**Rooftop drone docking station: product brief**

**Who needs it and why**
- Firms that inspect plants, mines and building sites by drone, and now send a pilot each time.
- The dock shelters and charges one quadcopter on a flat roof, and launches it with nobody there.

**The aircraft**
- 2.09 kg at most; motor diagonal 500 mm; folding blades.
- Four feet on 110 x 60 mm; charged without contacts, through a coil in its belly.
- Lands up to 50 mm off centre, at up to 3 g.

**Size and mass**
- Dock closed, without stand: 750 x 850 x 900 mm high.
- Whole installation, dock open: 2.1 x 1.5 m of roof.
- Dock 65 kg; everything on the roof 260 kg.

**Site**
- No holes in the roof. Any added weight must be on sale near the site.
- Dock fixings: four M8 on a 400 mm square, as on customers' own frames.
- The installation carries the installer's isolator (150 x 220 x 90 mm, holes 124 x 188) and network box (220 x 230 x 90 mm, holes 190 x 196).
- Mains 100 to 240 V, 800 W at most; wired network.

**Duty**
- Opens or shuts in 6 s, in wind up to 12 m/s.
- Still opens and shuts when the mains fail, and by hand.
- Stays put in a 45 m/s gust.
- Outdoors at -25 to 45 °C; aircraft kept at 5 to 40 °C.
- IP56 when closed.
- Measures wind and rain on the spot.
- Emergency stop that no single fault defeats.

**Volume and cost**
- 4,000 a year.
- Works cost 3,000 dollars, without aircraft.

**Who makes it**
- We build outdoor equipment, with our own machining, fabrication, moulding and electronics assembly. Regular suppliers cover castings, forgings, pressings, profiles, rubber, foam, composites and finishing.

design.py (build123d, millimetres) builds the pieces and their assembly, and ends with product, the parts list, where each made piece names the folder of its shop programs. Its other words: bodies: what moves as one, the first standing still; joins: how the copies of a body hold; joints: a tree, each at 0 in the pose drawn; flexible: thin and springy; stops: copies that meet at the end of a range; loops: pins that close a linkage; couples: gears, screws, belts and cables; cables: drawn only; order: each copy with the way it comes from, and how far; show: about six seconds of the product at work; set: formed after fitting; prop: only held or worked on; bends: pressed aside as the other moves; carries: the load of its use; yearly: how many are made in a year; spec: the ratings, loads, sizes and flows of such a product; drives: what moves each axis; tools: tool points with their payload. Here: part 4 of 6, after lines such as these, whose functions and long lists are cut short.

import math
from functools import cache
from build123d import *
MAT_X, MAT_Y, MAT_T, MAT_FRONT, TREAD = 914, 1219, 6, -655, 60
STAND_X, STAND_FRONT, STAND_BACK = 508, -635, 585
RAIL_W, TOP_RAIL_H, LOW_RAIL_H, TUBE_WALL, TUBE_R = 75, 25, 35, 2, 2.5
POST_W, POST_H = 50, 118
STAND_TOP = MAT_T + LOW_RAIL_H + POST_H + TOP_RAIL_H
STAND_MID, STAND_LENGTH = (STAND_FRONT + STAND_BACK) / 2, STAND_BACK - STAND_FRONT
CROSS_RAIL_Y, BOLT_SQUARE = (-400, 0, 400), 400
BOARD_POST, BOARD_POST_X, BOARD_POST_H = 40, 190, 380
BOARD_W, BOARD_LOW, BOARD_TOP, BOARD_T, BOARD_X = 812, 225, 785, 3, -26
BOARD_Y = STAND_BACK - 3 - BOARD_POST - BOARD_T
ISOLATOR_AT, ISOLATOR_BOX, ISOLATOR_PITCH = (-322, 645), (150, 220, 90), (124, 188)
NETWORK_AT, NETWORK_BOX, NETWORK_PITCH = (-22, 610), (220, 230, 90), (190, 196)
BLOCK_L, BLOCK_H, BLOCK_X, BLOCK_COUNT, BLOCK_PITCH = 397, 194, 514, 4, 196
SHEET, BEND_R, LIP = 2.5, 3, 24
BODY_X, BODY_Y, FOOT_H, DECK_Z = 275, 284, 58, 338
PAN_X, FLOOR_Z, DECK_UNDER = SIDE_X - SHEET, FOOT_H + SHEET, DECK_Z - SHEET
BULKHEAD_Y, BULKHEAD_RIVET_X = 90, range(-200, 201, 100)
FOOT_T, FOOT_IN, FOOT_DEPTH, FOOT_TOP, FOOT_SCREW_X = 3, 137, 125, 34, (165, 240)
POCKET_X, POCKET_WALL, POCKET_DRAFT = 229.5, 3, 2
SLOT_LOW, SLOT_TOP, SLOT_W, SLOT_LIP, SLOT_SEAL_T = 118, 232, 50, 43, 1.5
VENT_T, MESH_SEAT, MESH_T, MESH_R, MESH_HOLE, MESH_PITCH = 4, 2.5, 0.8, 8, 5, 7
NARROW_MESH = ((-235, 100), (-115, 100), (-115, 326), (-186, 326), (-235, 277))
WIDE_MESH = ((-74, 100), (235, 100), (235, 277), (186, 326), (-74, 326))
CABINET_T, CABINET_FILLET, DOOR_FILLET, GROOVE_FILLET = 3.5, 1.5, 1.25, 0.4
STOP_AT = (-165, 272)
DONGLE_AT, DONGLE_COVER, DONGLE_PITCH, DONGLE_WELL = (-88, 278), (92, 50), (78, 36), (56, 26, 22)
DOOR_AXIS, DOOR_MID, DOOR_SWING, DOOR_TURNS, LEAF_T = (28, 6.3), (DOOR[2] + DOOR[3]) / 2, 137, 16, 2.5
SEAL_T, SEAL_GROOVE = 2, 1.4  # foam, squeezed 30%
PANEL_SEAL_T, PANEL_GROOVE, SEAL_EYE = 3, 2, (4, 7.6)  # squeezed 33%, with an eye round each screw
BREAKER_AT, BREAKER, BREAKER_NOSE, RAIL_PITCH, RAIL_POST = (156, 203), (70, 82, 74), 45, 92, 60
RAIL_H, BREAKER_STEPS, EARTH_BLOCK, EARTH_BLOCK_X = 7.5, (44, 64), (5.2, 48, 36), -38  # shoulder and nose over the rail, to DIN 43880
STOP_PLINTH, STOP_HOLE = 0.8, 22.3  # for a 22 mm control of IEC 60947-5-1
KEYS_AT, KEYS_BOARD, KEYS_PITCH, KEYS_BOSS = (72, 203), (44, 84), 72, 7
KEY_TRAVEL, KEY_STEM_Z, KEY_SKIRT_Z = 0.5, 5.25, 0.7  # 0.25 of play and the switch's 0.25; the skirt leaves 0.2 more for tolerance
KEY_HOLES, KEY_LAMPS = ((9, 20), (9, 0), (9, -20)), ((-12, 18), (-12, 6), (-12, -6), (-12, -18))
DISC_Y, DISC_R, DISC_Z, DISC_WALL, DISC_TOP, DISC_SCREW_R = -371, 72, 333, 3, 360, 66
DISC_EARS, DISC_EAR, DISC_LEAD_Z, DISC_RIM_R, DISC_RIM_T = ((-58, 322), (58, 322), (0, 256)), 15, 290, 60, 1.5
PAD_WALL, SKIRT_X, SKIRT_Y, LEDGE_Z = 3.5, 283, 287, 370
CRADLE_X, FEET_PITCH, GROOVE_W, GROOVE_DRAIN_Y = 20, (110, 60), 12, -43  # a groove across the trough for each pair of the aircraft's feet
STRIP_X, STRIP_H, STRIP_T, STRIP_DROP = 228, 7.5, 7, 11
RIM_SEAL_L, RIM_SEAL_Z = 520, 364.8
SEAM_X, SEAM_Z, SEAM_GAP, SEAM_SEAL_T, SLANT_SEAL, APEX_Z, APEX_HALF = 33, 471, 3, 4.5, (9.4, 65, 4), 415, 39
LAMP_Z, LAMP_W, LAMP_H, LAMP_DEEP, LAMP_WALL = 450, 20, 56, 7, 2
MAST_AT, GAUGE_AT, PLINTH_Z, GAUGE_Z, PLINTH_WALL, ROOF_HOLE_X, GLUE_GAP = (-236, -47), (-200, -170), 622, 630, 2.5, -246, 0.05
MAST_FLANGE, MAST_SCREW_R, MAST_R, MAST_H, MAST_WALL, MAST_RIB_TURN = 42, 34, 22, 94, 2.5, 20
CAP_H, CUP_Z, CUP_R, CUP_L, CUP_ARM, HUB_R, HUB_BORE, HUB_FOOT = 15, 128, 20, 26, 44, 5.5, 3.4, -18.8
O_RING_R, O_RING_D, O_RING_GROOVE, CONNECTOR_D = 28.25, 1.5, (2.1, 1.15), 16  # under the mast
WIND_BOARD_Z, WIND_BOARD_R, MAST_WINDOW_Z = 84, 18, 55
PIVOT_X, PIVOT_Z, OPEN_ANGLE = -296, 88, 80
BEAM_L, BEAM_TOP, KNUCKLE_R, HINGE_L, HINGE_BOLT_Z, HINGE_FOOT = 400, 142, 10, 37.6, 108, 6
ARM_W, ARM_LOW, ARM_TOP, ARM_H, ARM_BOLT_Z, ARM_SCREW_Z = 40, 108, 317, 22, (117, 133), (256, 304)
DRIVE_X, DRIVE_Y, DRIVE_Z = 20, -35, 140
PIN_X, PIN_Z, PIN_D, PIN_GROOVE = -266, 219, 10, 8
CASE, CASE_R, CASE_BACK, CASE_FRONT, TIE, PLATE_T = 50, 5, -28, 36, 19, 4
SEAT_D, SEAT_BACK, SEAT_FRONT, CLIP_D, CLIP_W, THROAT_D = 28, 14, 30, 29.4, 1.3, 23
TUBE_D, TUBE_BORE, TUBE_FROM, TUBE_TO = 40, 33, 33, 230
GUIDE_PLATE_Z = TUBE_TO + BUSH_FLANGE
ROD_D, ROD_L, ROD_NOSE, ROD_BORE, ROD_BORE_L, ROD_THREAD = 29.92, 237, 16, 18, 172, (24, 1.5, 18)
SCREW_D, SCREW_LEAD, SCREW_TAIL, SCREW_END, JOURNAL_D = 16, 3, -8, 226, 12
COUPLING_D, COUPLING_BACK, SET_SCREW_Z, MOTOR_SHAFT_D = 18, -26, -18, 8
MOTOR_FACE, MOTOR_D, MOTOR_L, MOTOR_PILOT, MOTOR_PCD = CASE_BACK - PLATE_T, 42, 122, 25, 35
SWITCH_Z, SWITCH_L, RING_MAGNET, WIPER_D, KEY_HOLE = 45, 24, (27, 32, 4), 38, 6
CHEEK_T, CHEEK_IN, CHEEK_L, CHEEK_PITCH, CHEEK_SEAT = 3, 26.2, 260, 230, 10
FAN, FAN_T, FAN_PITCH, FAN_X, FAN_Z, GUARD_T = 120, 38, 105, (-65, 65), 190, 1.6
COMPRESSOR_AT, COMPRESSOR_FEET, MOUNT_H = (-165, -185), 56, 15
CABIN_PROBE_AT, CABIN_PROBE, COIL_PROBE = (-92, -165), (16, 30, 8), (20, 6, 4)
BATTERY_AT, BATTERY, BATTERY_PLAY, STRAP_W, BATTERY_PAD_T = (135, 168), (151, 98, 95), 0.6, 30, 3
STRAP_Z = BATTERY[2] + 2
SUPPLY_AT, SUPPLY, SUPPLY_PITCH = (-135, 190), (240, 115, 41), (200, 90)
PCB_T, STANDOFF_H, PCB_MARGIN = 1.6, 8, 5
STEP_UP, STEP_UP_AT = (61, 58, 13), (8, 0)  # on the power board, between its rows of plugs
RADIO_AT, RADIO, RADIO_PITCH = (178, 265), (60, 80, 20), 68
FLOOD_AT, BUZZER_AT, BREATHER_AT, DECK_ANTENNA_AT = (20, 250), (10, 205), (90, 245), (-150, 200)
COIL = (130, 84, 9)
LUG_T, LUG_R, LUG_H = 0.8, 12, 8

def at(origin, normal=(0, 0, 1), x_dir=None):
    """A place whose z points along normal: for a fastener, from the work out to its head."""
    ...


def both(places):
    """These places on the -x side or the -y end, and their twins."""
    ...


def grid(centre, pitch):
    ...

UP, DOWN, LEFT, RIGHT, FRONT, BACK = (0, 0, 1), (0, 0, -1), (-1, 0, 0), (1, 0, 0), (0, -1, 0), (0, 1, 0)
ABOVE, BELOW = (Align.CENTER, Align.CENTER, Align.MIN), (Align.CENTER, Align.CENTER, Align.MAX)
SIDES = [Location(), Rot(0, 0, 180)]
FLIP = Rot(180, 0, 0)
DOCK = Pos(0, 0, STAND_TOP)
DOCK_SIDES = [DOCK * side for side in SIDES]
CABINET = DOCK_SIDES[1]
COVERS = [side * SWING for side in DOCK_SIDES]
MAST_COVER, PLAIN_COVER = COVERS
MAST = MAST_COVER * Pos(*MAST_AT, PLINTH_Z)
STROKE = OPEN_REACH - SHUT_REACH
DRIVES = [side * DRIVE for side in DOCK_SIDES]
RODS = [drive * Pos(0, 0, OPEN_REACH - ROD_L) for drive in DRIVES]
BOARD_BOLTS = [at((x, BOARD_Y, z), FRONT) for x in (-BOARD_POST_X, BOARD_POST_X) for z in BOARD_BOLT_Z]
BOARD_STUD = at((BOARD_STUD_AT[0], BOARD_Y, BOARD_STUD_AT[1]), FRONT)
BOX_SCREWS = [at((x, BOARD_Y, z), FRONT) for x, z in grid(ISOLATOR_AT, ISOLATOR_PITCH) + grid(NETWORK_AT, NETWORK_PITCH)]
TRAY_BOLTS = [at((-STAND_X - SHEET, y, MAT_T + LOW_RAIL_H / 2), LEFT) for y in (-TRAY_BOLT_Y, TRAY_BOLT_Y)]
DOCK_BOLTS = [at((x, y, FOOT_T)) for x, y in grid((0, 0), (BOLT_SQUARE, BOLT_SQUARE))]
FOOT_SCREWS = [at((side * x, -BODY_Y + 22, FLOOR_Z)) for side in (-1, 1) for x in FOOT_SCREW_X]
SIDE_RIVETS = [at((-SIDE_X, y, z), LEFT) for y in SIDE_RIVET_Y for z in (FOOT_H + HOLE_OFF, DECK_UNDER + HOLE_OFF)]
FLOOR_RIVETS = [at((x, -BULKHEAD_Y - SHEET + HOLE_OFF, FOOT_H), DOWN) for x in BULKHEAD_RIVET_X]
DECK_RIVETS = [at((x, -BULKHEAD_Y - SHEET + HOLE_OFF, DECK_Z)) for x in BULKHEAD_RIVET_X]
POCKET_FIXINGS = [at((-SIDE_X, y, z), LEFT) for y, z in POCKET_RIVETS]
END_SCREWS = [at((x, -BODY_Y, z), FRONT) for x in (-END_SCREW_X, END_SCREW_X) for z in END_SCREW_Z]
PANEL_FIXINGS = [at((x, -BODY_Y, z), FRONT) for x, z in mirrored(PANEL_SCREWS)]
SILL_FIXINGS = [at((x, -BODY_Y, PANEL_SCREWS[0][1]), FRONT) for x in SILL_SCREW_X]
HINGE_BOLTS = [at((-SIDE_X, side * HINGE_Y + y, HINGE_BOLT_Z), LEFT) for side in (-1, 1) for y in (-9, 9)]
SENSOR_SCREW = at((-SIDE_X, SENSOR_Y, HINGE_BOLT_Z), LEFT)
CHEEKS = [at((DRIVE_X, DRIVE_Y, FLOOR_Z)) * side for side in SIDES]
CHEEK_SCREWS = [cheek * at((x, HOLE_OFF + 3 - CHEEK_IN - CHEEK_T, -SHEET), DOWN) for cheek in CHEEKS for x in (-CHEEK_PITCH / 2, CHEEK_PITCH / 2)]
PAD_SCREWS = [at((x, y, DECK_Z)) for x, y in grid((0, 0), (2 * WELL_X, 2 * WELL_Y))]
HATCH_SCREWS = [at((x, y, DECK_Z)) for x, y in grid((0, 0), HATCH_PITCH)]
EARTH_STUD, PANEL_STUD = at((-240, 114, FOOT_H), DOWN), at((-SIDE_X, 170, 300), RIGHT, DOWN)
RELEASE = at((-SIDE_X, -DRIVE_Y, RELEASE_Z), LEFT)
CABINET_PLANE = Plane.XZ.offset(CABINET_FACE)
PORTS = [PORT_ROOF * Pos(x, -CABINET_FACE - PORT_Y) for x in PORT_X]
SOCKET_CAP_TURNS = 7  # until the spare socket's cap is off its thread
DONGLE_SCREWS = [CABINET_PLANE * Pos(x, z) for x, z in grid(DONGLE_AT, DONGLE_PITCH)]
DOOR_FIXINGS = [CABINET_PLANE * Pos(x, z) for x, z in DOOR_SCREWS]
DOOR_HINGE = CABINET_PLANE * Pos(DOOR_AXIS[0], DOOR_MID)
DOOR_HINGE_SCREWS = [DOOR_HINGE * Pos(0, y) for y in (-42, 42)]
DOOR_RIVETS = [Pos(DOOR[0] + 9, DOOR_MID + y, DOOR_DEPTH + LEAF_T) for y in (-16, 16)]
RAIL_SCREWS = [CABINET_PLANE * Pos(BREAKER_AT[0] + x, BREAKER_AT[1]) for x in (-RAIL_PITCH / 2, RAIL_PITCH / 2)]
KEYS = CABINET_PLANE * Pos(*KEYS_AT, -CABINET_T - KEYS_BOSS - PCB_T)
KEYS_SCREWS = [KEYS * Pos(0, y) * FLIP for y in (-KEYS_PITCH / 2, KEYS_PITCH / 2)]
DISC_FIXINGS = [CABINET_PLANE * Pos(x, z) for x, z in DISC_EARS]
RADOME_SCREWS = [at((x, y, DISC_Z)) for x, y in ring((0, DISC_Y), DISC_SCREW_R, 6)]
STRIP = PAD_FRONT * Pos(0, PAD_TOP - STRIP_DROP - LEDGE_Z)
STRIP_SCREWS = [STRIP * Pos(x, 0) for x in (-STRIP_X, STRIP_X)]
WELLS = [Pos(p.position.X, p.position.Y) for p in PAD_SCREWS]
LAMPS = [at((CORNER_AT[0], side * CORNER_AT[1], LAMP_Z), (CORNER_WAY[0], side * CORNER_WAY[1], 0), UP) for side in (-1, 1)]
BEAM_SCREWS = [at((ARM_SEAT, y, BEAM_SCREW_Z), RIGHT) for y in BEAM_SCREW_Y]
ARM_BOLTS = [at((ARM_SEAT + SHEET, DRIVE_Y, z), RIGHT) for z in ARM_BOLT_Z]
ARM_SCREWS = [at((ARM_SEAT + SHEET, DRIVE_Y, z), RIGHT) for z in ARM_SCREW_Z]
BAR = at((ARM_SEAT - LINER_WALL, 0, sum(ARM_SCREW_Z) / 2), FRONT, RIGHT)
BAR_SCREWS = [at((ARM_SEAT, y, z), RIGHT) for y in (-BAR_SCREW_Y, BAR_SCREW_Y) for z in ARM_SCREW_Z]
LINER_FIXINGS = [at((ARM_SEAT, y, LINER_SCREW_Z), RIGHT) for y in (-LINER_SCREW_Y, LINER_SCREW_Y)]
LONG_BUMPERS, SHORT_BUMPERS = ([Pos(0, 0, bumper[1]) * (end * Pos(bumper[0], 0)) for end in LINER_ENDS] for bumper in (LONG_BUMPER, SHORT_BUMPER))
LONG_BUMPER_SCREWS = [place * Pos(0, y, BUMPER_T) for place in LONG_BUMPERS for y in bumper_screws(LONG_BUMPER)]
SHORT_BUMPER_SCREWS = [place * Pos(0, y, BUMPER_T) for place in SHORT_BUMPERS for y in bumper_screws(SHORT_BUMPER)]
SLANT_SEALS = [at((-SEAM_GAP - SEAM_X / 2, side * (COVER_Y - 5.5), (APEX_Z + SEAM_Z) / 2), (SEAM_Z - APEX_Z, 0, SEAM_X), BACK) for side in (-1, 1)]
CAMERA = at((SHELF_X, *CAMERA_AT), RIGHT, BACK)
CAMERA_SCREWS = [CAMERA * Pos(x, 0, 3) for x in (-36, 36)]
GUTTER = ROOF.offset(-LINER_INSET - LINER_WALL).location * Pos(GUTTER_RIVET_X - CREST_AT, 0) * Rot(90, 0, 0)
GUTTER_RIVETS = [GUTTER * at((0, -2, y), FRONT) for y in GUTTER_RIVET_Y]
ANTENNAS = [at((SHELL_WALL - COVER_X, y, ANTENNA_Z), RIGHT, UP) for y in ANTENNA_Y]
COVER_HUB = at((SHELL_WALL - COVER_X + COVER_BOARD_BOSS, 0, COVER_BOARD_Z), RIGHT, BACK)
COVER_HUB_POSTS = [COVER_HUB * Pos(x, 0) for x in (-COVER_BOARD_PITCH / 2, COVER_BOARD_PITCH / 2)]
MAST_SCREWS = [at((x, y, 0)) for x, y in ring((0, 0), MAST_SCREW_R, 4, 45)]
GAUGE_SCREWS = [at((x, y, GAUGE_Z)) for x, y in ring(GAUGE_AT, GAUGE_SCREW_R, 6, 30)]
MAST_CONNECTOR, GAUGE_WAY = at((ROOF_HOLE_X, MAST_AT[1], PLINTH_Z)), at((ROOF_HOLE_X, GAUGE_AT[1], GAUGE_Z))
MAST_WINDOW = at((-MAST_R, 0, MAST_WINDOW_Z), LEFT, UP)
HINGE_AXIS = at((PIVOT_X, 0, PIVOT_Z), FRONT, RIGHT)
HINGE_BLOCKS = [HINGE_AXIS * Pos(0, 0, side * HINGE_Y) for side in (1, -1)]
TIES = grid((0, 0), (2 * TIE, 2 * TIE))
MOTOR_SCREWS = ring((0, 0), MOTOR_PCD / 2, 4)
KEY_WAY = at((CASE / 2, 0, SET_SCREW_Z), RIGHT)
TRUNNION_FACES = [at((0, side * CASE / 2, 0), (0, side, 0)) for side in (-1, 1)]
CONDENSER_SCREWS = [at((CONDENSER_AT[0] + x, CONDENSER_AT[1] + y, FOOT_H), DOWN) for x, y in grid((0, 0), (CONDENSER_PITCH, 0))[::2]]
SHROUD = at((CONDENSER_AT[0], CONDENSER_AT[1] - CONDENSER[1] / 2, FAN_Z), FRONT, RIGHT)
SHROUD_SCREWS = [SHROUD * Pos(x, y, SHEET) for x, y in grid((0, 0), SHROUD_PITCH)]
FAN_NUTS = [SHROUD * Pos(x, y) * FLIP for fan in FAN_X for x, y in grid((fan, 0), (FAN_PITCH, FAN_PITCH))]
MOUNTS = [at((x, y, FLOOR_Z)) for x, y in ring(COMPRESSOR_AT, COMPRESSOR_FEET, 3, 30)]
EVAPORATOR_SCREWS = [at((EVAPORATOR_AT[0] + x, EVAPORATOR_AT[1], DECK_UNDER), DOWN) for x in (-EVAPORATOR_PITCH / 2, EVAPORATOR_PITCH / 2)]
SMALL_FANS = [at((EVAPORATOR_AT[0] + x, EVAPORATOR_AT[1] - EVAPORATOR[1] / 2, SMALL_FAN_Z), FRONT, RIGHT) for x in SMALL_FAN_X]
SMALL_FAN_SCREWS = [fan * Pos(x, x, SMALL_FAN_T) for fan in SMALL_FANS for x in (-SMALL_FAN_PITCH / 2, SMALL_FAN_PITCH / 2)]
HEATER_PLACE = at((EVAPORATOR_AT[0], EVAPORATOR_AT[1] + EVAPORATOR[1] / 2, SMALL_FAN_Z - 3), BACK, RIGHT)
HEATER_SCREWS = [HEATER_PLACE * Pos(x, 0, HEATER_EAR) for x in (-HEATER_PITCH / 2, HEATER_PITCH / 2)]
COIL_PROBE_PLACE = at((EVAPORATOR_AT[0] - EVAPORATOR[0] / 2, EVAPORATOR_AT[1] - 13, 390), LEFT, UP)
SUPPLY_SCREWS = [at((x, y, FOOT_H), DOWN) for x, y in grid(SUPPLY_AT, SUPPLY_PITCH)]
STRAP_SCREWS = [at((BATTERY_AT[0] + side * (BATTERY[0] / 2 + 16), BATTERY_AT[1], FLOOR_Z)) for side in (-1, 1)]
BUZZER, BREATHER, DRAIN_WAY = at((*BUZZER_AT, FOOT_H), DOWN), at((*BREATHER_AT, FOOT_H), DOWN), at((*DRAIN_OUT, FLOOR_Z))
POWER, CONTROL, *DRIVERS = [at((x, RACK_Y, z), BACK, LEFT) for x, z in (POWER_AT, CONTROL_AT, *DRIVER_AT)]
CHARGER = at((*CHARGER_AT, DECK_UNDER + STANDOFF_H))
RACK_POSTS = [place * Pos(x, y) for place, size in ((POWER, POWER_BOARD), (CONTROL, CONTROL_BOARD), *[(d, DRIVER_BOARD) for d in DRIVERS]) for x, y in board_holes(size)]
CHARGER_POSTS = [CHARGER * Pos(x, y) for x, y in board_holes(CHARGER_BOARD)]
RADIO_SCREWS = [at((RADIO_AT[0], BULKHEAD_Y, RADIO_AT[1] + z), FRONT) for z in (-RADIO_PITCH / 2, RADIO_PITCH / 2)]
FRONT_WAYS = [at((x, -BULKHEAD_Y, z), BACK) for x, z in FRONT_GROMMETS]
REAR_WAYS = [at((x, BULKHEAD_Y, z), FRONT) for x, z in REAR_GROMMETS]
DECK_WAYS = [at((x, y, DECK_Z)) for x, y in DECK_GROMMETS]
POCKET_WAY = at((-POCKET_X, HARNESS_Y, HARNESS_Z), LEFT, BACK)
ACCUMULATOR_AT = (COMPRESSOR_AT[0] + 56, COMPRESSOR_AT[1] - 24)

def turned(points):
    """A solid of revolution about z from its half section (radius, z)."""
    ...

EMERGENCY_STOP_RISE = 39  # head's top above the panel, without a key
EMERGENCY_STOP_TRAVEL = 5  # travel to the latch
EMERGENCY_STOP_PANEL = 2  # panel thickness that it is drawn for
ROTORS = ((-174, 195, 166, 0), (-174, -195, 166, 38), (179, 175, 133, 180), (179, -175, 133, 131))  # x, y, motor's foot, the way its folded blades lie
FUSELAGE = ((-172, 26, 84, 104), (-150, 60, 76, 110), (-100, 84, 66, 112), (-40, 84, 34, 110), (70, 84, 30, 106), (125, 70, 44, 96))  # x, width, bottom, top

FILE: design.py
def make_aircraft():
    with BuildPart() as aircraft:
        for x, width, low, top in FUSELAGE:
            with BuildSketch(Plane.YZ.offset(x)):
                with Locations((0, (low + top) / 2)):
                    RectangleRounded(width, top - low, 0.3 * min(width, top - low))
        loft(ruled=True)
        for x, y, z, _ in ROTORS:
            root, tip = Vector(0.55 * x, math.copysign(26, y), 90), Vector(x, y, z - 9)
            with Locations(at(root, tip - root)):
                Cone(12, 8, (tip - root).length, align=ABOVE)
            with Locations((x, y, z)):
                Cone(12, 16, 18, align=BELOW)
        with Locations(*[(x, y, 0) for x, y in grid((CRADLE_X, 0), FEET_PITCH)]):  # feet
            Cone(5, 8, 50, align=ABOVE)
        with Locations((-128, 0, 70)):  # gimbal
            Box(44, 52, 46, align=BELOW)
        with Locations((58, 0, 100)):  # positioning antenna
            Cone(22, 18, 25, align=ABOVE)
    return aircraft.part


def make_aircraft_rotor():
    with BuildPart() as rotor:
        add(turned([(0, 0), (15.5, 0), (15.5, 19), (12, 22), (6, 22), (6, 30), (0, 30)]))
        for turn in (-5, 5):
            with BuildSketch(Plane.XY.offset(24 + turn / 4).rotated((0, 0, turn))):
                with Locations((80, 0)):
                    Ellipse(84, 13)
            extrude(amount=2)
    return rotor.part


# ================================================================ where every copy stands
def on(frames, places):
    return [frame * place for frame in frames for place in places]


def sunk(places, depth):
    return [place * Pos(0, 0, -depth) for place in places]


def behind(places, depth):
    """The far face of the sheet at each place, looking away from it."""
    return [place * Pos(0, 0, -depth) * FLIP for place in places]


TOP_RAIL_Z, RAIL_X = STAND_TOP - TOP_RAIL_H, STAND_X - RAIL_W / 2
END_RAILS = [Pos(0, STAND_FRONT + RAIL_W / 2), Pos(0, STAND_BACK - RAIL_W / 2) * Rot(0, 0, 180)]
SIDE_RAILS = [Pos(-RAIL_X, STAND_MID) * Rot(0, 0, -90), Pos(RAIL_X, STAND_MID) * Rot(0, 0, 90)]
AIRCRAFT = DOCK * Pos(0, 0, LEDGE_Z)
ROTOR = MAST * Pos(0, 0, CUP_Z) * Rot(0, 0, 100)
ROTOR_BEARINGS = [MAST * Pos(0, 0, MAST_H + z) for z in (1, CAP_H - 4)]
SCREW_BEARINGS = [Pos(0, 0, z) for z in (SEAT_FRONT - 8, SEAT_BACK)]
HINGE_ENDS = [at((PIVOT_X, side * BEAM_L / 2, PIVOT_Z), (0, side, 0)) for side in (-1, 1)]
ROD_PIN_AT = at((PIN_X, DRIVE_Y - ARM_W / 2, PIN_Z), BACK, RIGHT)
FANS = [SHROUD * Pos(x, 0, SHEET) for x in FAN_X]
STOP = CABINET * CABINET_PLANE.location * Pos(*STOP_AT, STOP_PLINTH)
ON_RAIL = CABINET * CABINET_PLANE.location * Pos(*BREAKER_AT, RAIL_H - CABINET_T - RAIL_POST)
EARTH_LUGS = [DOCK * behind([EARTH_STUD], SHEET + 4.7 + k * LUG_T)[0] * Rot(0, 0, 60 * k) for k in range(6)]
PANEL_LUGS = on(DOCK_SIDES, sunk([PANEL_STUD], -SHEET))
LAMP_BOARDS = sunk(LAMPS, LAMP_DEEP + PCB_T)
WHERE = {
    # stand
    "Mat": [Pos(x, MAT_FRONT + MAT_Y / 2) for x in (-MAT_X / 2 - 0.5, MAT_X / 2 + 0.5)],
    "Low end rail": on([Pos(0, 0, MAT_T)], END_RAILS),
    "Low side rail": [Pos(-RAIL_X, STAND_MID, MAT_T) * Rot(0, 0, 90), Pos(RAIL_X, STAND_MID, MAT_T) * Rot(0, 0, 90)],
    "Post": [Pos(side * (STAND_X - POST_W / 2) - POST_W / 2, end.position.Y, TOP_RAIL_Z - POST_H / 2) * Rot(0, 90, 0) for side in (-1, 1) for end in END_RAILS],
    "Top end rail": on([Pos(0, 0, TOP_RAIL_Z)], END_RAILS),
    "Top side rail": on([Pos(0, 0, TOP_RAIL_Z)], SIDE_RAILS),
    "Cross rail": [Pos(0, y, TOP_RAIL_Z) for y in CROSS_RAIL_Y],
    "Dock rail": [Pos(0, y, TOP_RAIL_Z) for y in (-BOLT_SQUARE / 2, BOLT_SQUARE / 2)],
    "Board post": [Pos(x + BOARD_POST / 2, STAND_BACK - BOARD_POST / 2 - 3, STAND_TOP + BOARD_POST_H / 2) * Rot(0, -90, 0) for x in (-BOARD_POST_X, BOARD_POST_X)],
    "Dock sleeve": on([DOCK], sunk(sorted(DOCK_BOLTS, key=lambda p: p.position.Y), FOOT_T)),
    "Board sleeve": sunk(BOARD_BOLTS, BOARD_T),
    "Tray sleeve": on(SIDES, sunk(TRAY_BOLTS, SHEET)),
    "Post cap": [Pos(x, STAND_BACK - BOARD_POST / 2 - 3, STAND_TOP + BOARD_POST_H) for x in (-BOARD_POST_X, BOARD_POST_X)],
    "Equipment board": [Location()],
    "Board bolt": BOARD_BOLTS,
    "Board nut": behind(BOARD_BOLTS, BOARD_T + BOARD_POST),
    "Earth bolt": [BOARD_STUD],
    "Earth bolt nut": behind([BOARD_STUD], BOARD_T),
    "Site isolator": [at((ISOLATOR_AT[0], BOARD_Y + BOARD_T, ISOLATOR_AT[1]), BACK, LEFT)],
    "Network box": [at((NETWORK_AT[0], BOARD_Y + BOARD_T, NETWORK_AT[1]), BACK, LEFT)],
    "Box screw": BOX_SCREWS,
    "Ballast tray": SIDES,
    "Tray bolt": on(SIDES, TRAY_BOLTS),
    "Tray nut": on(SIDES, behind(TRAY_BOLTS, SHEET + RAIL_W)),
    "Concrete block": on(SIDES, [Pos(-BLOCK_X, (k - (BLOCK_COUNT - 1) / 2) * BLOCK_PITCH, MAT_T + SHEET) for k in range(BLOCK_COUNT)]),
    "Dock bolt": on([DOCK], behind(DOCK_BOLTS, FOOT_T + TOP_RAIL_H)),
    "Dock washer": on([DOCK], DOCK_BOLTS),
    "Dock nut": on([DOCK], sunk(DOCK_BOLTS, -1.6)),
    # chassis
    "Floor": [DOCK],
    "Left foot": DOCK_SIDES,
    "Right foot": DOCK_SIDES,
    "Foot nut": on(DOCK_SIDES, behind(FOOT_SCREWS, SHEET + FOOT_T)),
    "Foot screw": on(DOCK_SIDES, FOOT_SCREWS),
    "Front bulkhead": [DOCK],
    "Rear bulkhead": [DOCK],
    "Bulkhead seal": on(DOCK_SIDES, [Plane.XZ.offset(BULKHEAD_Y + SHEET).location]),
    "Front grommet": on([DOCK], FRONT_WAYS),
    "Rear grommet": on([DOCK], REAR_WAYS),
    "Floor rivet": on(DOCK_SIDES, FLOOR_RIVETS),
    "Side panel": DOCK_SIDES,
    "Hinge nut": on(DOCK_SIDES, behind(HINGE_BOLTS, SHEET)),
    "Sensor nut": on(DOCK_SIDES, behind([SENSOR_SCREW], SHEET)),
    "End nut": on(DOCK_SIDES, behind([p for p in both(END_SCREWS) if p.position.X < 0], 2 * SHEET)),
    "Drive pocket": DOCK_SIDES,
    "Pocket rivet": on(DOCK_SIDES, POCKET_FIXINGS),
    "Slot seal": on(DOCK_SIDES, [at((-POCKET_X, DRIVE_Y, (SLOT_LOW + SLOT_TOP) / 2), LEFT, way) for way in (FRONT, BACK)]),
    "Harness socket": on(DOCK_SIDES, [POCKET_WAY]),
    "Harness nut": on(DOCK_SIDES, behind([POCKET_WAY], POCKET_WALL)),
    "Harness plug": on(DOCK_SIDES, [POCKET_WAY]),
    "Side rivet": on(DOCK_SIDES, SIDE_RIVETS),
    "Release plug": on(DOCK_SIDES, [RELEASE]),
    "Deck": [DOCK],
    "Deck rivet": on(DOCK_SIDES, DECK_RIVETS),
    "Pad nut": on([DOCK], behind(PAD_SCREWS, SHEET)),
    "Deck grommet": on([DOCK], DECK_WAYS),
    "Pipe grommet": [DOCK * Pos(*ACCUMULATOR_AT, DECK_Z)],
    "Hatch nut": on([DOCK], behind(HATCH_SCREWS, SHEET)),
    "Hatch": [DOCK * Pos(0, 0, DECK_Z)],
    "Hatch screw": on([DOCK], sunk(HATCH_SCREWS, -SHEET)),
    "End frame": DOCK_SIDES,
    "Panel nut": on(DOCK_SIDES, behind(PANEL_FIXINGS, SHEET)),
    "Antenna nut": on([CABINET], behind(DISC_FIXINGS[:2], CABINET_T + SHEET)),
    "Sill nut": on([CABINET], behind(SILL_FIXINGS, SHEET)),
    "End screw": on(DOCK_SIDES, END_SCREWS),
    "Earth screw": [DOCK * EARTH_STUD],
    "Earth nut": on([DOCK], behind([EARTH_STUD], SHEET)),
    "Earth lug": EARTH_LUGS,
    "Earth lock nut": on([DOCK], behind([EARTH_STUD], SHEET + 4.7 + len(EARTH_LUGS) * LUG_T)),
    "Panel stud": on(DOCK_SIDES, [PANEL_STUD]),
    "Panel lug": PANEL_LUGS,
    "Panel lug nut": sunk(PANEL_LUGS, -LUG_T),
    # vent end
    "Vent panel": [DOCK],
    "Narrow mesh": [DOCK * Plane.XZ.offset(BODY_Y + MESH_SEAT).location],
    "Wide mesh": [DOCK * Plane.XZ.offset(BODY_Y + MESH_SEAT).location],
    "Vent screw": [DOCK * p * Pos(0, 0, VENT_T if NARROW_MESH[1][0] < p.position.X < WIDE_MESH[0][0] else MESH_SEAT + MESH_T) for p in PANEL_FIXINGS],
    # cabinet end
    "Cabinet panel": [CABINET],
    "Panel seal": [CABINET * CABINET_PLANE.offset(PANEL_GROOVE - CABINET_T - PANEL_SEAL_T).location],
    "Door seal": [CABINET * CABINET_PLANE.offset(-SEAL_GROOVE).location],
    "Dongle seal": [CABINET * CABINET_PLANE.offset(-SEAL_GROOVE).location],
    "Lead grommet": on([CABINET], behind([CABINET_PLANE * Pos(0, DISC_LEAD_Z)], CABINET_T)),
    "Cabinet screw": on([CABINET], sunk(PANEL_FIXINGS + SILL_FIXINGS, -CABINET_T)),
    "Mains socket": [CABINET * PORTS[0]],
    "Network socket": [CABINET * PORTS[1]],
    "Spare socket": [CABINET * PORTS[2]],
    "Socket cap": [CABINET * PORTS[2]],
    "Cable plug": on([CABINET], PORTS[:2]),
    "Socket nut": on([CABINET], behind(PORTS, 3)),
    "Stop button": [STOP],
    "Stop head": [STOP],
    "Stop nut": sunk([STOP], CABINET_T + STOP_PLINTH - EMERGENCY_STOP_PANEL),
    "Stop contacts": [STOP],
    "Rail post": on([CABINET], sunk(RAIL_SCREWS, CABINET_T)),
    "Post screw": on([CABINET], RAIL_SCREWS),
    "DIN rail": sunk([ON_RAIL], RAIL_H),
    "Rail screw": on([CABINET], behind(RAIL_SCREWS, CABINET_T + RAIL_POST + 1)),
    "Breaker": [ON_RAIL],
    "Earth terminal": [ON_RAIL * Pos(EARTH_BLOCK_X, 0)],
    "Key cap": on([CABINET * KEYS], [Pos(x, y, PCB_T) for x, y in KEY_HOLES]),
    "Keys board": [CABINET * KEYS],
    "Keys screw": on([CABINET], KEYS_SCREWS),
    "Door": [CABINET * CABINET_PLANE.location],
    "Door hinge": [CABINET * DOOR_HINGE],
    "Door leaf": [CABINET * DOOR_HINGE],
    "Door rivet": on([CABINET * CABINET_PLANE.location], DOOR_RIVETS),
    "Door hinge screw": on([CABINET], sunk(DOOR_HINGE_SCREWS, -LEAF_T)),
    "Door insert": on([CABINET], DOOR_FIXINGS),
    "Door screw": on([CABINET], sunk(DOOR_FIXINGS, -2.5)),
    "Cellular dongle": [CABINET * CABINET_PLANE.location * Pos(*DONGLE_AT, -DONGLE_WELL[2])],
    "Dongle cover": [CABINET * CABINET_PLANE.location * Pos(*DONGLE_AT)],
    "Dongle screw": on([CABINET], sunk(DONGLE_SCREWS, -2.5)),
    "Antenna bracket": [CABINET],
    "Bracket insert": [CABINET * DISC_FIXINGS[2]],
    "Bracket screw": on([CABINET], sunk(DISC_FIXINGS, -DISC_EAR)),
    "Disc antenna": [CABINET * Pos(0, DISC_Y, DISC_Z)],
    "Radome": [CABINET * Pos(0, DISC_Y, DISC_Z)],

    "Radome screw": on([CABINET], sunk(RADOME_SCREWS, -DISC_WALL)),
    # pad
    "Pad gasket": [DOCK * Pos(0, 0, DECK_Z)],
    "Pad": [DOCK],
    "Pad screw": on([DOCK], sunk(PAD_SCREWS, -PAD_WALL)),
    "Well plug": on([DOCK], WELLS),
    "Crown strip": on(DOCK_SIDES, [STRIP]),
    "Strip screw": on(DOCK_SIDES, sunk(STRIP_SCREWS, -STRIP_T)),
    "Strip nut": on(DOCK_SIDES, behind(STRIP_SCREWS, PAD_WALL)),
    "Rim seal": on(DOCK_SIDES, [Pos(0.4 - SKIRT_X, 0, RIM_SEAL_Z) * Rot(0, 1, 0) * at((0, 0, 0), FRONT, UP)]),
    "End seal": DOCK_SIDES,
    "Charging coil": [DOCK * Pos(CRADLE_X, 0, LEDGE_Z - PAD_WALL - COIL[2])],
    # cover drives
    "Cheek": on(DOCK_SIDES, CHEEKS),
    "Cheek nut": on(DOCK_SIDES, behind(CHEEK_SCREWS, SHEET + CHEEK_T)),
    "Cheek screw": on(DOCK_SIDES, CHEEK_SCREWS),
    "Trunnion bush": on(DOCK_SIDES, [cheek * at((0, -CHEEK_IN, DRIVE_Z - FLOOR_Z), BACK) for cheek in CHEEKS]),
    "Bearing block": DRIVES,
    "Trunnion": on(DRIVES, sunk(TRUNNION_FACES, 9.5)),
    "Screw bearing outer": on(DRIVES, SCREW_BEARINGS),
    "Screw bearing inner": on(DRIVES, SCREW_BEARINGS),
    "Circlip": on(DRIVES, [Pos(0, 0, SEAT_BACK - 1.2)]),
    "Lead screw": DRIVES,
    "Lead nut": RODS,
    "Nut magnet": on(RODS, [Pos(0, 0, -RING_MAGNET[2] - 0.2)]),
    "Coupling": DRIVES,
    "Cross pin": on(DRIVES, [at((0, COUPLING_D / 2, 0), BACK)]),
    "Set screw": on(DRIVES, [at((COUPLING_D / 2, 0, SET_SCREW_Z), RIGHT)]),
    "Key plug": on(DRIVES, [KEY_WAY]),
    "Gear motor": on(DRIVES, [Pos(0, 0, MOTOR_FACE)]),
    "Motor shaft": on(DRIVES, [Pos(0, 0, MOTOR_FACE)]),
    "Motor plate": on(DRIVES, [Pos(0, 0, MOTOR_FACE)]),
    "Motor screw": on(DRIVES, [Pos(x, y, CASE_BACK - 0.04) for x, y in MOTOR_SCREWS]),
    "Plate screw": on(DRIVES, [Pos(x, y, MOTOR_FACE) * FLIP for x, y in TIES]),
    "Push rod": RODS,
    "Rod bush": on(RODS, [at((0, 0, ROD_L), BACK)]),
    "Guide tube": DRIVES,
    "Guide plate": on(DRIVES, [Pos(0, 0, GUIDE_PLATE_Z)]),
    "Rod wiper": on(DRIVES, [Pos(0, 0, GUIDE_PLATE_Z)]),
    "Guide bush": on(DRIVES, [Pos(0, 0, TUBE_TO)]),
    "Tie rod": on(DRIVES, [Pos(x, y, CASE_FRONT + 208) for x, y in TIES]),
    "Tie nut": on(DRIVES, [Pos(x, y, GUIDE_PLATE_Z + PLATE_T) for x, y in TIES]),
    "End switch": on(DRIVES, [Pos(0, 0, SWITCH_Z + z) for z in (0, STROKE)]),
    # hinges
    "Hinge block": on(DOCK_SIDES, HINGE_BLOCKS),
    "Hinge bush": on(on(DOCK_SIDES, HINGE_BLOCKS), [at((0, 0, side * HINGE_L / 2), (0, 0, side)) for side in (-1, 1)]),
    "Hinge bolt": on(DOCK_SIDES, sunk(HINGE_BOLTS, -HINGE_FOOT)),
    "Hinge beam": on(COVERS, [HINGE_AXIS]),
    "Hinge screw": on(COVERS, HINGE_ENDS),
    "Hinge magnet": on(COVERS, HINGE_ENDS[1:]),
    "Angle sensor": DOCK_SIDES,
    "Sensor screw": on(DOCK_SIDES, sunk([SENSOR_SCREW], -4)),
    "Arm": COVERS,
    "Arm bolt": on(COVERS, ARM_BOLTS),
    "Arm screw": on(COVERS, ARM_SCREWS),
    "Rod pin": on(COVERS, [ROD_PIN_AT]),
    "Rod pin clip": on(COVERS, [ROD_PIN_AT * Pos(0, 0, ARM_W + 0.45) * Rot(0, 0, 180)]),
    # covers
    "Mast shell": [MAST_COVER],
    "Plain shell": [PLAIN_COVER],
    "Mast liner": [MAST_COVER],
    "Plain liner": [PLAIN_COVER],
    "Cross bar": on(COVERS, [BAR]),
    "Bar screw": on(COVERS, BAR_SCREWS),
    "Cover screw": on(COVERS, BEAM_SCREWS),
    "Liner screw": on(COVERS, LINER_FIXINGS),
    "Lamp lens": on(COVERS, LAMPS),
    "Lamp board": on(COVERS, LAMP_BOARDS),
    "Cover board": on(COVERS, [COVER_HUB]),
    "Cover board screw": on(COVERS, sunk(COVER_HUB_POSTS, -PCB_T)),
    "Radio antenna": on(COVERS, ANTENNAS) + [DOCK * Pos(*DECK_ANTENNA_AT, DECK_Z)],
    "Short bumper": on([MAST_COVER], SHORT_BUMPERS),
    "Long bumper": on([PLAIN_COVER], LONG_BUMPERS),
    "Short bumper screw": on([MAST_COVER], SHORT_BUMPER_SCREWS),
    "Long bumper screw": on([PLAIN_COVER], LONG_BUMPER_SCREWS),
    "Seam seal": [PLAIN_COVER * Plane.YZ.offset(-SEAM_X - SEAM_GAP).location],
    "Slant seal": on([PLAIN_COVER], SLANT_SEALS),
    "Seam gutter": [PLAIN_COVER * GUTTER],
    "Gutter rivet": on([PLAIN_COVER], GUTTER_RIVETS),
    "Cabin camera": [PLAIN_COVER * CAMERA],
    "Camera screw": on([PLAIN_COVER], CAMERA_SCREWS),
    # weather mast
    "Mast plinth": [MAST_COVER],
    "Gauge plinth": [MAST_COVER],
    "Mast insert": on([MAST], MAST_SCREWS),
    "Rain gauge": [MAST_COVER * Pos(*GAUGE_AT, GAUGE_Z)],
    "Gauge screw": on([MAST_COVER], sunk(GAUGE_SCREWS, -4)),
    "Mast connector": [MAST_COVER * MAST_CONNECTOR],
    "Connector nut": on([MAST_COVER], behind([MAST_CONNECTOR], PLINTH_WALL)),
    "Mast seal ring": [MAST * Pos(0, 0, O_RING_GROOVE[1] / 2)],
    "Mast": [MAST],
    "Mast screw": on([MAST], sunk(MAST_SCREWS, -3.5)),
    "Mast camera": [MAST * MAST_WINDOW],
    "Wind board": [MAST * Pos(0, 0, WIND_BOARD_Z)],
    "Mast cap": [MAST * Pos(0, 0, MAST_H)],
    "Rotor bearing outer": ROTOR_BEARINGS,
    "Rotor bearing inner": ROTOR_BEARINGS,
    "Rotor shaft": [ROTOR_BEARINGS[0]],
    "Rotor magnet": [ROTOR_BEARINGS[0] * Pos(0, 0, -6)],
    "Wind rotor": [ROTOR],
    "Rain hood": [MAST * Pos(0, 0, MAST_H)],
    # climate
    "Compressor mount": on([DOCK], MOUNTS),
    "Mount screw": on([DOCK], behind(MOUNTS, SHEET)),
    "Compressor": [DOCK],
    "Compressor screw": on([DOCK], sunk(MOUNTS, -MOUNT_H - 2.5)),
    "Condenser": [DOCK],
    "Condenser screw": on([DOCK], CONDENSER_SCREWS),
    "Fan shroud": [DOCK * SHROUD],
    "Fan nut": on([DOCK], FAN_NUTS),
    "Shroud screw": on([DOCK], SHROUD_SCREWS),
    "Condenser fan": on([DOCK], FANS),
    "Condenser fan rotor": on([DOCK], FANS),
    "Fan screw": on([DOCK], behind(FAN_NUTS, SHEET + FAN_T + GUARD_T)),
    "Fan guard": on([DOCK], sunk(FANS, -FAN_T)),
    "Drain grommet": [DOCK * DRAIN_WAY],
    "Drip tray": [DOCK],
    "Evaporator": [DOCK],
    "Evaporator screw": on([DOCK], EVAPORATOR_SCREWS),
    "Cabin fan": on([DOCK], SMALL_FANS),
    "Cabin fan rotor": on([DOCK], SMALL_FANS),
    "Cabin fan screw": on([DOCK], SMALL_FAN_SCREWS),
    "Heater": [DOCK * HEATER_PLACE],
    "Heater screw": on([DOCK], HEATER_SCREWS),
    "Air duct": [DOCK],
    "Cabin probe": [DOCK * Pos(*CABIN_PROBE_AT, DECK_Z)],
    "Coil probe": [DOCK * COIL_PROBE_PLACE],
    "Discharge pipe": [DOCK],
    "Suction pipe": [DOCK],
    # electrics
    "Power supply": [DOCK * Pos(*SUPPLY_AT, FLOOR_Z)],
    "Supply screw": on([DOCK], SUPPLY_SCREWS),
    "Battery": [DOCK * Pos(*BATTERY_AT, FLOOR_Z)],
    "Battery strap": [DOCK * Pos(*BATTERY_AT, FLOOR_Z)],
    "Battery pad": [DOCK * Pos(*BATTERY_AT, FLOOR_Z + STRAP_Z - BATTERY_PAD_T)],
    "Strap nut": on([DOCK], behind(STRAP_SCREWS, SHEET)),
    "Strap screw": on([DOCK], sunk(STRAP_SCREWS, -SHEET)),
    "Flood sensor": [DOCK * Pos(*FLOOD_AT, FLOOR_Z)],
    "Warning buzzer": [DOCK * BUZZER],
    "Buzzer nut": on([DOCK], behind([BUZZER], SHEET)),
    "Breather": [DOCK * BREATHER],
    "Breather nut": on([DOCK], behind([BREATHER], SHEET)),
    "Rack standoff": on([DOCK], sunk(RACK_POSTS, STANDOFF_H)),
    "Power board": [DOCK * POWER],
    "Step-up converter": [DOCK * POWER * Pos(*STEP_UP_AT, PCB_T)],
    "Control board": [DOCK * CONTROL],
    "Driver board": on([DOCK], DRIVERS),
    "Rack screw": on([DOCK], sunk(RACK_POSTS, -PCB_T)),
    "Radio module": [DOCK * at((RADIO_AT[0], BULKHEAD_Y + SHEET, RADIO_AT[1]), BACK, LEFT)],
    "Radio screw": on([DOCK], RADIO_SCREWS),
    "Charger standoff": on([DOCK], sunk(CHARGER_POSTS, STANDOFF_H)),
    "Charger board": [DOCK * CHARGER],
    "Charger screw": on([DOCK], sunk(CHARGER_POSTS, -PCB_T)),
    # what the dock holds
    "Aircraft": [AIRCRAFT],
    "Aircraft rotor": [AIRCRAFT * Pos(x, y, z) * Rot(0, 0, turn) for x, y, z, turn in ROTORS],
}


def tapped(points, d, depth, pitch=None, z=0):
    """The tapped holes of a bought part, along its z."""
    return [{"male": False, "d": d, "pitch": pitch or COARSE[d], "from": [x, y, z], "to": [x, y, z + depth]} for x, y in points]


def tapped_at(places, d, start, end):
    return [{"male": False, "d": d, "pitch": COARSE[d], "from": list(a.position), "to": list(b.position)} for a, b in zip(sunk(places, start), sunk(places, end))]


def copies(*pieces, side=None):
    """The names of all copies of these pieces, or of those on the mast side (0) or the plain side (1)."""
    names = []
    for piece in pieces:
        count = len(WHERE[piece])
        numbers = range(count) if side is None else range(side * (count // 2), (side + 1) * (count // 2))
        names += [f"{piece}-{k + 1}" for k in numbers]
    return names


def place_of(copy):
    piece, _, number = copy.rpartition("-")
    return WHERE[piece][int(number) - 1]


def towards(place, way):
    return [round(v, 5) + 0.0 for v in (place * Pos(*way)).position - place.position]


def put(piece, way=UP, travel=40, side=None, along=(), singly=False):
    """Steps that bring in a piece's copies from the direction way, given in the piece's own frame. along: other parts of the same unit."""
    steps = {}
    for k, copy in enumerate(copies(piece, side=side)):
        direction = towards(place_of(copy), way)
        step = steps.setdefault(k if singly or along else tuple(direction), {"put": [], "from": direction, "travel": travel})
        step["put"] += [copy, *[f"{other}-{copy.rpartition('-')[2]}" for other in along]]
    return list(steps.values())


def edge_in(piece, lift, out):
    """Steps for copies that have no room straight above: each comes in sideways, from the side that out(place) gives."""
    return [{"put": [copy], "path": [[lift * v for v in towards(place_of(copy), UP)], out(place_of(copy))]} for copy in copies(piece)]


def group(name, steps, way, travel):
    return [{"group": name, "steps": steps}, {"put": [f"@{name}"], "from": list(way), "travel": travel}]


def fixed(kind, piece, host):
    """Joins each copy of a piece to the copy of its host that it sits in."""
    pieces, hosts = copies(*piece) if isinstance(piece, tuple) else copies(piece), copies(*host) if isinstance(host, tuple) else copies(host)
    return [[copy, hosts[k * len(hosts) // len(pieces)], kind] for k, copy in enumerate(pieces)]


FEET = [f"{hand} foot-{k}" for k in (1, 2) for hand in ("Left", "Right")]
COARSE = {3: 0.5, 4: 0.7, 5: 0.8, 6: 1}
MALE_M20 = [{"male": True, "d": 20, "pitch": 1.5, "from": [0, 0, 0], "to": [0, 0, -12]}]
MALE_M22 = [{"male": True, "d": 22, "pitch": 1.5, "from": [0, 0, 4], "to": [0, 0, 16]}]


def drive_steps(side):
    """Builds one cover drive on the bench, between its cheeks."""
    def here(piece, way=UP, travel=40, **more):
        return put(piece, way, travel, side, **more)

    axis, steps = towards(DRIVES[side], UP), []
    back = towards(DRIVES[side], DOWN)
    steps += here("Bearing block") + here("Screw bearing outer", DOWN, 70, along=["Screw bearing inner"]) + here("Circlip", DOWN, 50)
    steps += here("Lead screw", UP, 60, along=["Lead nut"]) + here("Nut magnet") + here("Coupling", DOWN, 50) + here("Cross pin", UP, 40)
    steps += group(f"motor {side}", here("Gear motor", along=["Motor shaft"]) + here("Motor plate") + here("Motor screw"), back, 40)
    steps += here("Plate screw", UP, 130) + here("Set screw", UP, 30) + here("Key plug", UP, 20)
    steps += group(f"rod {side}", here("Push rod") + here("Rod bush"), axis, 40)
    steps += group(f"guide {side}", here("Guide tube") + here("End switch", UP, 200) + here("Guide bush"), axis, 440)
    steps += here("Tie rod", UP, 440) + group(f"wiper {side}", here("Guide plate") + here("Rod wiper"), axis, 240) + here("Tie nut", UP, 240) + here("Trunnion")
    for k, (cheek, bush) in enumerate(zip(copies("Cheek", side=side), copies("Trunnion bush", side=side))):
        nuts = {"put": copies("Cheek nut", side=side)[2 * k:2 * k + 2], "from": list(UP), "travel": 20}
        steps += group(cheek.lower(), [{"put": [cheek]}, nuts, {"put": [bush], "from": towards(place_of(bush), UP), "travel": 20}], towards(place_of(cheek), FRONT), 40)
    return group(f"drive {side}", steps, UP, 120)


def side_steps(side):
    def here(piece, way=UP, travel=20):
        return put(piece, way, travel, side)

    steps = here("Side panel") + here("Hinge nut") + here("Sensor nut") + here("End nut") + here("Panel stud", DOWN) + here("Drive pocket", RIGHT, 50) + here("Pocket rivet")
    steps += put("Slot seal", UP, 60, side, singly=True) + here("Harness socket", UP, 60) + here("Harness nut", UP, 30) + here("Panel lug") + here("Panel lug nut")
    return group(f"side {side}", steps, towards(DOCK_SIDES[side], LEFT), 260)


def hinge_steps(side):
    """Hangs a beam with its arm, and pins the push rod to it."""
    def here(piece, way=UP, travel=40):
        return put(piece, way, travel, side)

    steps = []
    for k, block_copy in enumerate(copies("Hinge block", side=side)):
        bushes = [{"put": [bush], "from": towards(place_of(bush), UP), "travel": 20} for bush in copies("Hinge bush", side=side)[2 * k:2 * k + 2]]
        steps += group(block_copy.lower(), [{"put": [block_copy]}, *bushes], towards(DOCK_SIDES[side], LEFT), 50)
    steps += here("Hinge bolt")
    steps += group(f"beam {side}", here("Hinge beam") + here("Arm", RIGHT) + here("Arm bolt"), DOWN, 90)
    return steps + here("Hinge screw", UP, 90) + here("Hinge magnet", UP, 50) + here("Rod pin", DOWN, 60) + here("Rod pin clip", LEFT, 30)


def cover_steps(side):
    name, bumper = ("Mast", "Short bumper") if side == 0 else ("Plain", "Long bumper")
    liner = put(f"{name} liner") + put(bumper) + put(f"{bumper} screw", UP, 20)
    if side:
        liner += put("Seam gutter", FRONT) + put("Gutter rivet", UP, 20) + put("Cabin camera") + put("Camera screw")
    steps = put(f"{name} shell") + put("Lamp lens", UP, 20, side) + put("Lamp board", DOWN, 20, side) + put("Cover board", UP, 380, side) + put("Cover board screw", UP, 380, side)
    steps += [{"put": copies("Radio antenna")[4 * side:4 * side + 4], "from": towards(COVERS[side], RIGHT), "travel": 380}]
    steps += put("Cross bar", RIGHT, 380, side) + group(f"liner {side}", liner, towards(COVERS[side], RIGHT), 380) + put("Bar screw", UP, 30, side) + put("Liner screw", UP, 30, side)
    if side:
        steps += put("Seam seal") + put("Slant seal")
    else:
        plinth = put("Mast plinth") + put("Mast insert") + put("Mast connector") + put("Connector nut")
        steps += group("plinth", plinth, towards(MAST, UP), 40) + put("Gauge plinth") + put("Rain gauge") + put("Gauge screw")
    return group(f"cover {side}", steps, towards(COVERS[side], LEFT), 380) + put("Cover screw", UP, 30, side) + put("Arm screw", UP, 30, side)


def dock_steps():
    steps = put("Floor") + put("Strap nut") + put("Earth screw") + put("Earth nut") + put("Earth lug", singly=True) + put("Earth lock nut")
    steps += put("Power supply") + put("Supply screw") + put("Compressor mount") + put("Mount screw")
    for k, foot in enumerate(FEET):
        steps += group(foot.lower(), [{"put": [foot]}, {"put": copies("Foot nut")[2 * k:2 * k + 2], "from": list(DOWN), "travel": 20}], DOWN, 40)
    steps += put("Foot screw") + drive_steps(0) + drive_steps(1) + put("Cheek screw")
    steps += put("Battery") + group("strap", put("Battery strap") + put("Battery pad", DOWN, 110), UP, 120) + put("Strap screw", UP, 120) + put("Flood sensor") + put("Warning buzzer") + put("Buzzer nut") + put("Drain grommet")
    steps += put("Breather") + put("Breather nut") + put("Compressor") + put("Compressor screw", UP, 170)
    condenser = put("Condenser") + group("shroud", put("Fan shroud") + put("Fan nut"), FRONT, 40) + put("Shroud screw", UP, 50)
    steps += group("condenser", condenser, UP, 260) + put("Condenser screw") + put("Discharge pipe", UP, 260)
    steps += group("front bulkhead", put("Front bulkhead") + put("Front grommet") + put("Bulkhead seal", side=0), UP, 300)
    rack = put("Rear bulkhead") + put("Rack standoff", DOWN) + put("Rear grommet") + put("Bulkhead seal", side=1) + group("power board", put("Power board") + put("Step-up converter"), BACK, 40) + put("Control board") + put("Driver board") + put("Rack screw")
    steps += group("rack", rack + put("Radio module") + put("Radio screw"), UP, 300) + put("Floor rivet")
    steps += side_steps(0) + side_steps(1)
    cooler = put("Evaporator") + put("Suction pipe") + put("Cabin fan", along=["Cabin fan rotor"]) + put("Cabin fan screw") + put("Heater") + put("Heater screw") + put("Coil probe", UP, 3)
    deck = put("Deck") + put("Pad nut") + put("Hatch nut") + put("Charger standoff", DOWN) + put("Deck grommet") + put("Pipe grommet")
    deck += put("Hatch") + put("Hatch screw") + put("Drip tray") + group("cooler", cooler, UP, 160) + put("Evaporator screw") + put("Cabin probe")
    deck += put("Charger board") + put("Charger screw") + [{"put": copies("Radio antenna")[8:], "from": list(UP), "travel": 30}]
    steps += group("deck", deck, UP, 180) + put("Deck rivet") + put("Side rivet") + put("Release plug", UP, 20)
    steps += group("vent frame", put("End frame", side=0) + put("Panel nut", side=0), FRONT, 40)
    steps += group("cabinet frame", put("End frame", side=1) + put("Panel nut", side=1) + put("Sill nut") + put("Antenna nut"), BACK, 40) + put("End screw")
    steps += put("Condenser fan", UP, 70, along=["Condenser fan rotor"]) + put("Fan guard") + put("Fan screw", UP, 60)
    steps += put("Vent panel", FRONT) + put("Narrow mesh") + put("Wide mesh") + put("Vent screw")
    cabinet = put("Cabinet panel") + put("Bracket insert") + put("Door insert") + put("Mains socket", UP, 45) + put("Network socket", UP, 45) + put("Spare socket", UP, 45)
    cabinet += put("Socket nut", UP, 25) + put("Socket cap", UP, 14)
    cabinet += put("Panel seal", DOWN, 70) + put("Door seal") + put("Dongle seal") + put("Lead grommet")
    cabinet += put("Stop button", UP, 60, along=["Stop head"]) + put("Stop nut", DOWN, 60) + put("Stop contacts", DOWN, 60) + put("Rail post", DOWN) + put("Post screw")
    cabinet += group("breaker", put("DIN rail") + put("Breaker") + put("Earth terminal"), FRONT, 80) + put("Rail screw") + put("Key cap", DOWN) + put("Keys board", DOWN) + put("Keys screw")
    cabinet += group("door", put("Door") + put("Door leaf", along=["Door hinge"]) + put("Door rivet"), BACK, 40) + put("Door hinge screw") + put("Door screw")
    cabinet += put("Cellular dongle") + put("Dongle cover") + put("Dongle screw")
    steps += group("cabinet", cabinet, BACK, 90) + put("Cabinet screw")
    pad = put("Pad") + put("Charging coil", DOWN, 50) + put("Crown strip") + put("Strip screw") + put("Strip nut", UP, 10) + put("Rim seal", BACK) + put("End seal", FRONT, 60)
    steps += put("Air duct", UP, 100) + put("Pad gasket", UP, 130) + group("pad", pad, UP, 130) + put("Pad screw", UP, 100) + put("Well plug", UP, 20)
    steps += hinge_steps(0) + hinge_steps(1) + put("Angle sensor", LEFT) + put("Sensor screw") + cover_steps(0) + cover_steps(1)
    return steps + edge_in("Harness plug", 100, lambda place: [0, 0, 300])


def site_steps():
    stand = put("Low end rail") + put("Low side rail") + put("Post", LEFT) + put("Top end rail") + put("Top side rail") + put("Cross rail") + put("Dock rail") + put("Board post", RIGHT)
    stand += put("Dock sleeve") + put("Board sleeve", UP, 50) + put("Tray sleeve", UP, 90) + put("Post cap")
    steps = put("Mat") + group("stand", stand, UP, 50) + put("Ballast tray") + put("Tray bolt", UP, 110) + put("Tray nut") + put("Concrete block", UP, 200)
    steps += group("board", put("Equipment board") + put("Site isolator") + put("Network box") + put("Box screw") + put("Earth bolt") + put("Earth bolt nut"), FRONT, 140) + put("Board bolt", UP, 70) + put("Board nut")
    steps += group("dock", dock_steps(), UP, 600)
    for piece in ("Dock washer", "Dock nut"):
        steps += edge_in(piece, 12, lambda place: [0, -math.copysign(120, place.position.Y), 0])
    steps += put("Dock bolt", UP, 60) + edge_in("Cable plug", 14, lambda place: [0, 80, 0])
    cap = put("Mast cap") + [{"put": [f"Rotor bearing outer-{k}", f"Rotor bearing inner-{k}"], "from": towards(MAST, way), "travel": 20} for k, way in ((1, DOWN), (2, UP))]
    cap += put("Rotor shaft", DOWN) + put("Rotor magnet", DOWN) + group("rotor", put("Wind rotor") + put("Rain hood", DOWN), towards(MAST, UP), 40)
    steps += group("mast", put("Mast") + put("Mast seal ring", DOWN) + put("Mast camera") + put("Wind board") + group("cap", cap, towards(MAST, UP), 20), towards(MAST, UP), 35)
    steps += edge_in("Mast screw", 20, lambda place: list((place.position - MAST.position) * 2))
    steps += group("antenna", put("Antenna bracket") + put("Disc antenna") + put("Radome") + put("Radome screw"), BACK, 40) + put("Bracket screw")
    return steps + group("aircraft", put("Aircraft") + put("Aircraft rotor"), UP, 150)


def cover_body(side):
    shared = copies("Hinge beam", "Hinge screw", "Hinge magnet", "Arm", "Arm bolt", "Arm screw", "Rod pin", "Rod pin clip", "Cross bar", "Bar screw", "Cover screw", "Liner screw",
                    "Lamp lens", "Lamp board", "Cover board", "Cover board screw", side=side)
    shared += copies("Radio antenna")[4 * side:4 * side + 4]
    if side:
        return shared + copies("Plain shell", "Plain liner", "Long bumper", "Long bumper screw", "Seam seal", "Slant seal", "Seam gutter", "Gutter rivet", "Cabin camera", "Camera screw")
    return shared + copies("Mast shell", "Mast liner", "Short bumper", "Short bumper screw", "Mast plinth", "Gauge plinth", "Mast insert", "Rain gauge", "Gauge screw", "Mast", "Mast screw", "Mast camera",
                           "Mast connector", "Connector nut", "Mast seal ring", "Wind board", "Mast cap", "Rotor bearing outer")


def point(frame, *local):
    return [round(v, 3) for v in (frame * Pos(*local)).position]


NAMES = ("mast", "plain")
BODIES = {"dock": copies("Floor"), "wind rotor": copies("Wind rotor", "Rain hood", "Rotor shaft", "Rotor magnet", "Rotor bearing inner")}
JOINTS, LOOPS, COUPLES, MOTORS = [], [], [], []
for k, name in enumerate(NAMES):
    cover, drive, screw, rod = (f"{name} {part}" for part in ("cover", "drive", "screw", "rod"))
    hinge_axis, drive_axis = towards(DOCK_SIDES[k], BACK), towards(DRIVES[k], UP)
    BODIES[cover] = cover_body(k)
    BODIES[drive] = copies("Bearing block", "Trunnion", "Screw bearing outer", "Circlip", "Gear motor", "Motor plate", "Motor screw", "Plate screw", "Guide tube", "Guide plate", "Guide bush",
                           "Rod wiper", "Key plug", "Tie rod", "Tie nut", "End switch", side=k)
    BODIES[screw] = copies("Lead screw", "Screw bearing inner", "Coupling", "Cross pin", "Set screw", "Motor shaft", side=k)
    BODIES[rod] = copies("Push rod", "Lead nut", "Nut magnet", "Rod bush", side=k)
    JOINTS += [
        {"name": cover, "type": "hinge", "on": "dock", "moves": cover, "at": point(DOCK_SIDES[k], PIVOT_X, 0, PIVOT_Z), "axis": hinge_axis, "range": [0, OPEN_ANGLE]},
        {"name": drive, "type": "hinge", "on": "dock", "moves": drive, "at": point(DRIVES[k], 0, 0, 0), "axis": hinge_axis, "range": [-1, 17]},
        {"name": rod, "type": "slide", "on": drive, "moves": rod, "at": point(RODS[k], 0, 0, 0), "axis": drive_axis, "range": [-round(STROKE, 1), 0]},
        {"name": screw, "type": "hinge", "on": drive, "moves": screw, "at": point(DRIVES[k], 0, 0, 0), "axis": drive_axis},
    ]
    LOOPS.append({"between": [rod, cover], "at": point(RODS[k], 0, 0, ROD_L), "axis": hinge_axis})
    COUPLES.append({"follows": screw, "drive": rod, "ratio": -360 / SCREW_LEAD, "between": [f"Lead screw-{k + 1}", f"Lead nut-{k + 1}"], "unit": True})
    # 1.25 N m on the Tr16x3 screw at 29% gives 760 N; on the shortest lever, 52 mm, that is over 38 N m, against 19 of weight, 11 of a 12 m/s wind and 1 of speeding up.
    # Shut, the lever is 134 mm and gives 100 N m. The seals, of soft sponge, ask 48 of it: rim 10, seam 40 and ends 3, less 5 of the cover's weight.
    MOTORS.append({"joint": cover, "by": [f"Gear motor-{k + 1}", f"Motor shaft-{k + 1}"], "rated": 38, "peak": 76, "speed": 18, "brake": True})
JOINTS.append({"name": "wind cups", "type": "hinge", "on": "mast cover", "moves": "wind rotor", "at": point(MAST, 0, 0, CUP_Z), "axis": towards(MAST, UP), "holds_by": "load"})
BODIES["stop head"] = copies("Stop head")
JOINTS.append({"name": "stop button", "type": "slide", "on": "dock", "moves": "stop head", "at": point(STOP, 0, 0, EMERGENCY_STOP_RISE), "axis": towards(STOP, DOWN),
               "range": [0, EMERGENCY_STOP_TRAVEL], "holds_by": ["Stop head-1", "Stop button-1"]})
BODIES["door"] = copies("Door", "Door leaf", "Door rivet")
for k, screw in enumerate(copies("Door screw"), 1):
    BODIES[f"door screw {k}"] = [screw]
    JOINTS.append({"name": f"door screw {k}", "type": "screw", "on": "dock", "moves": f"door screw {k}", "at": point(place_of(screw), 0, 0, 0), "axis": list(BACK), "pitch": COARSE[4],
                   "range": [0, 360 * DOOR_TURNS], "comes_out": True})
JOINTS.append({"name": "door", "type": "hinge", "on": "dock", "moves": "door", "at": point(CABINET * DOOR_HINGE, 0, 0, DOOR_AXIS[1]), "axis": list(DOWN), "range": [0, DOOR_SWING],
               "after": {f"door screw {k}": 360 * DOOR_TURNS for k in (1, 2)}, "holds_by": ["Door screw-1", "Door-1"]})
BODIES["socket cap"] = copies("Socket cap")
JOINTS.append({"name": "socket cap", "type": "screw", "on": "dock", "moves": "socket cap", "at": point(CABINET * PORTS[2], 0, 0, 0), "axis": towards(CABINET * PORTS[2], UP),
               "pitch": MALE_M22[0]["pitch"], "range": [0, 360 * SOCKET_CAP_TURNS], "comes_out": True})
for name, cap in zip(("open key", "close key", "link key"), copies("Key cap")):
    BODIES[name] = [cap]
    JOINTS.append({"name": name, "type": "slide", "on": "dock", "moves": name, "at": point(place_of(cap), 0, 0, KEYS_BOSS), "axis": list(FRONT), "range": [0, KEY_TRAVEL]})

for fan, torque, rpm in (("Condenser fan", 0.012, 3200), ("Cabin fan", 0.003, 5000)):
    for frame, rotor in zip(copies(fan), copies(f"{fan} rotor")):
        name = frame.lower().replace("-", " ")
        BODIES[name] = [rotor]
        JOINTS.append({"name": name, "type": "hinge", "on": "dock", "moves": name, "at": point(place_of(frame), 0, 0, 0), "axis": towards(place_of(frame), UP)})
        MOTORS.append({"joint": name, "by": [frame, rotor], "rated": torque, "peak": 2 * torque, "speed": 6 * rpm})

JOINS = [[f"Low side rail-{i}", f"Low end rail-{j}", "weld"] for i in (1, 2) for j in (1, 2)]  # TIG fillets throughout the stand
JOINS += [[f"Top side rail-{i}", f"Top end rail-{j}", "weld"] for i in (1, 2) for j in (1, 2)]
JOINS += [[post, f"{rail} end rail-{k % 2 + 1}", "weld"] for k, post in enumerate(copies("Post")) for rail in ("Low", "Top")]
JOINS += [[rail, side, "weld"] for rail in copies("Cross rail", "Dock rail") for side in copies("Top side rail")] + [[post, "Top end rail-2", "weld"] for post in copies("Board post")]
JOINS += [[rail, mat, "rests"] for rail in copies("Low end rail") for mat in copies("Mat")] + fixed("rests", "Low side rail", "Mat") + fixed("rests", "Ballast tray", "Mat")
JOINS += fixed("weld", "Dock sleeve", "Dock rail") + fixed("weld", "Board sleeve", "Board post") + fixed("weld", "Tray sleeve", "Low side rail")
JOINS += fixed("rests", "Concrete block", "Ballast tray") + fixed("rests", "Aircraft", "Pad")
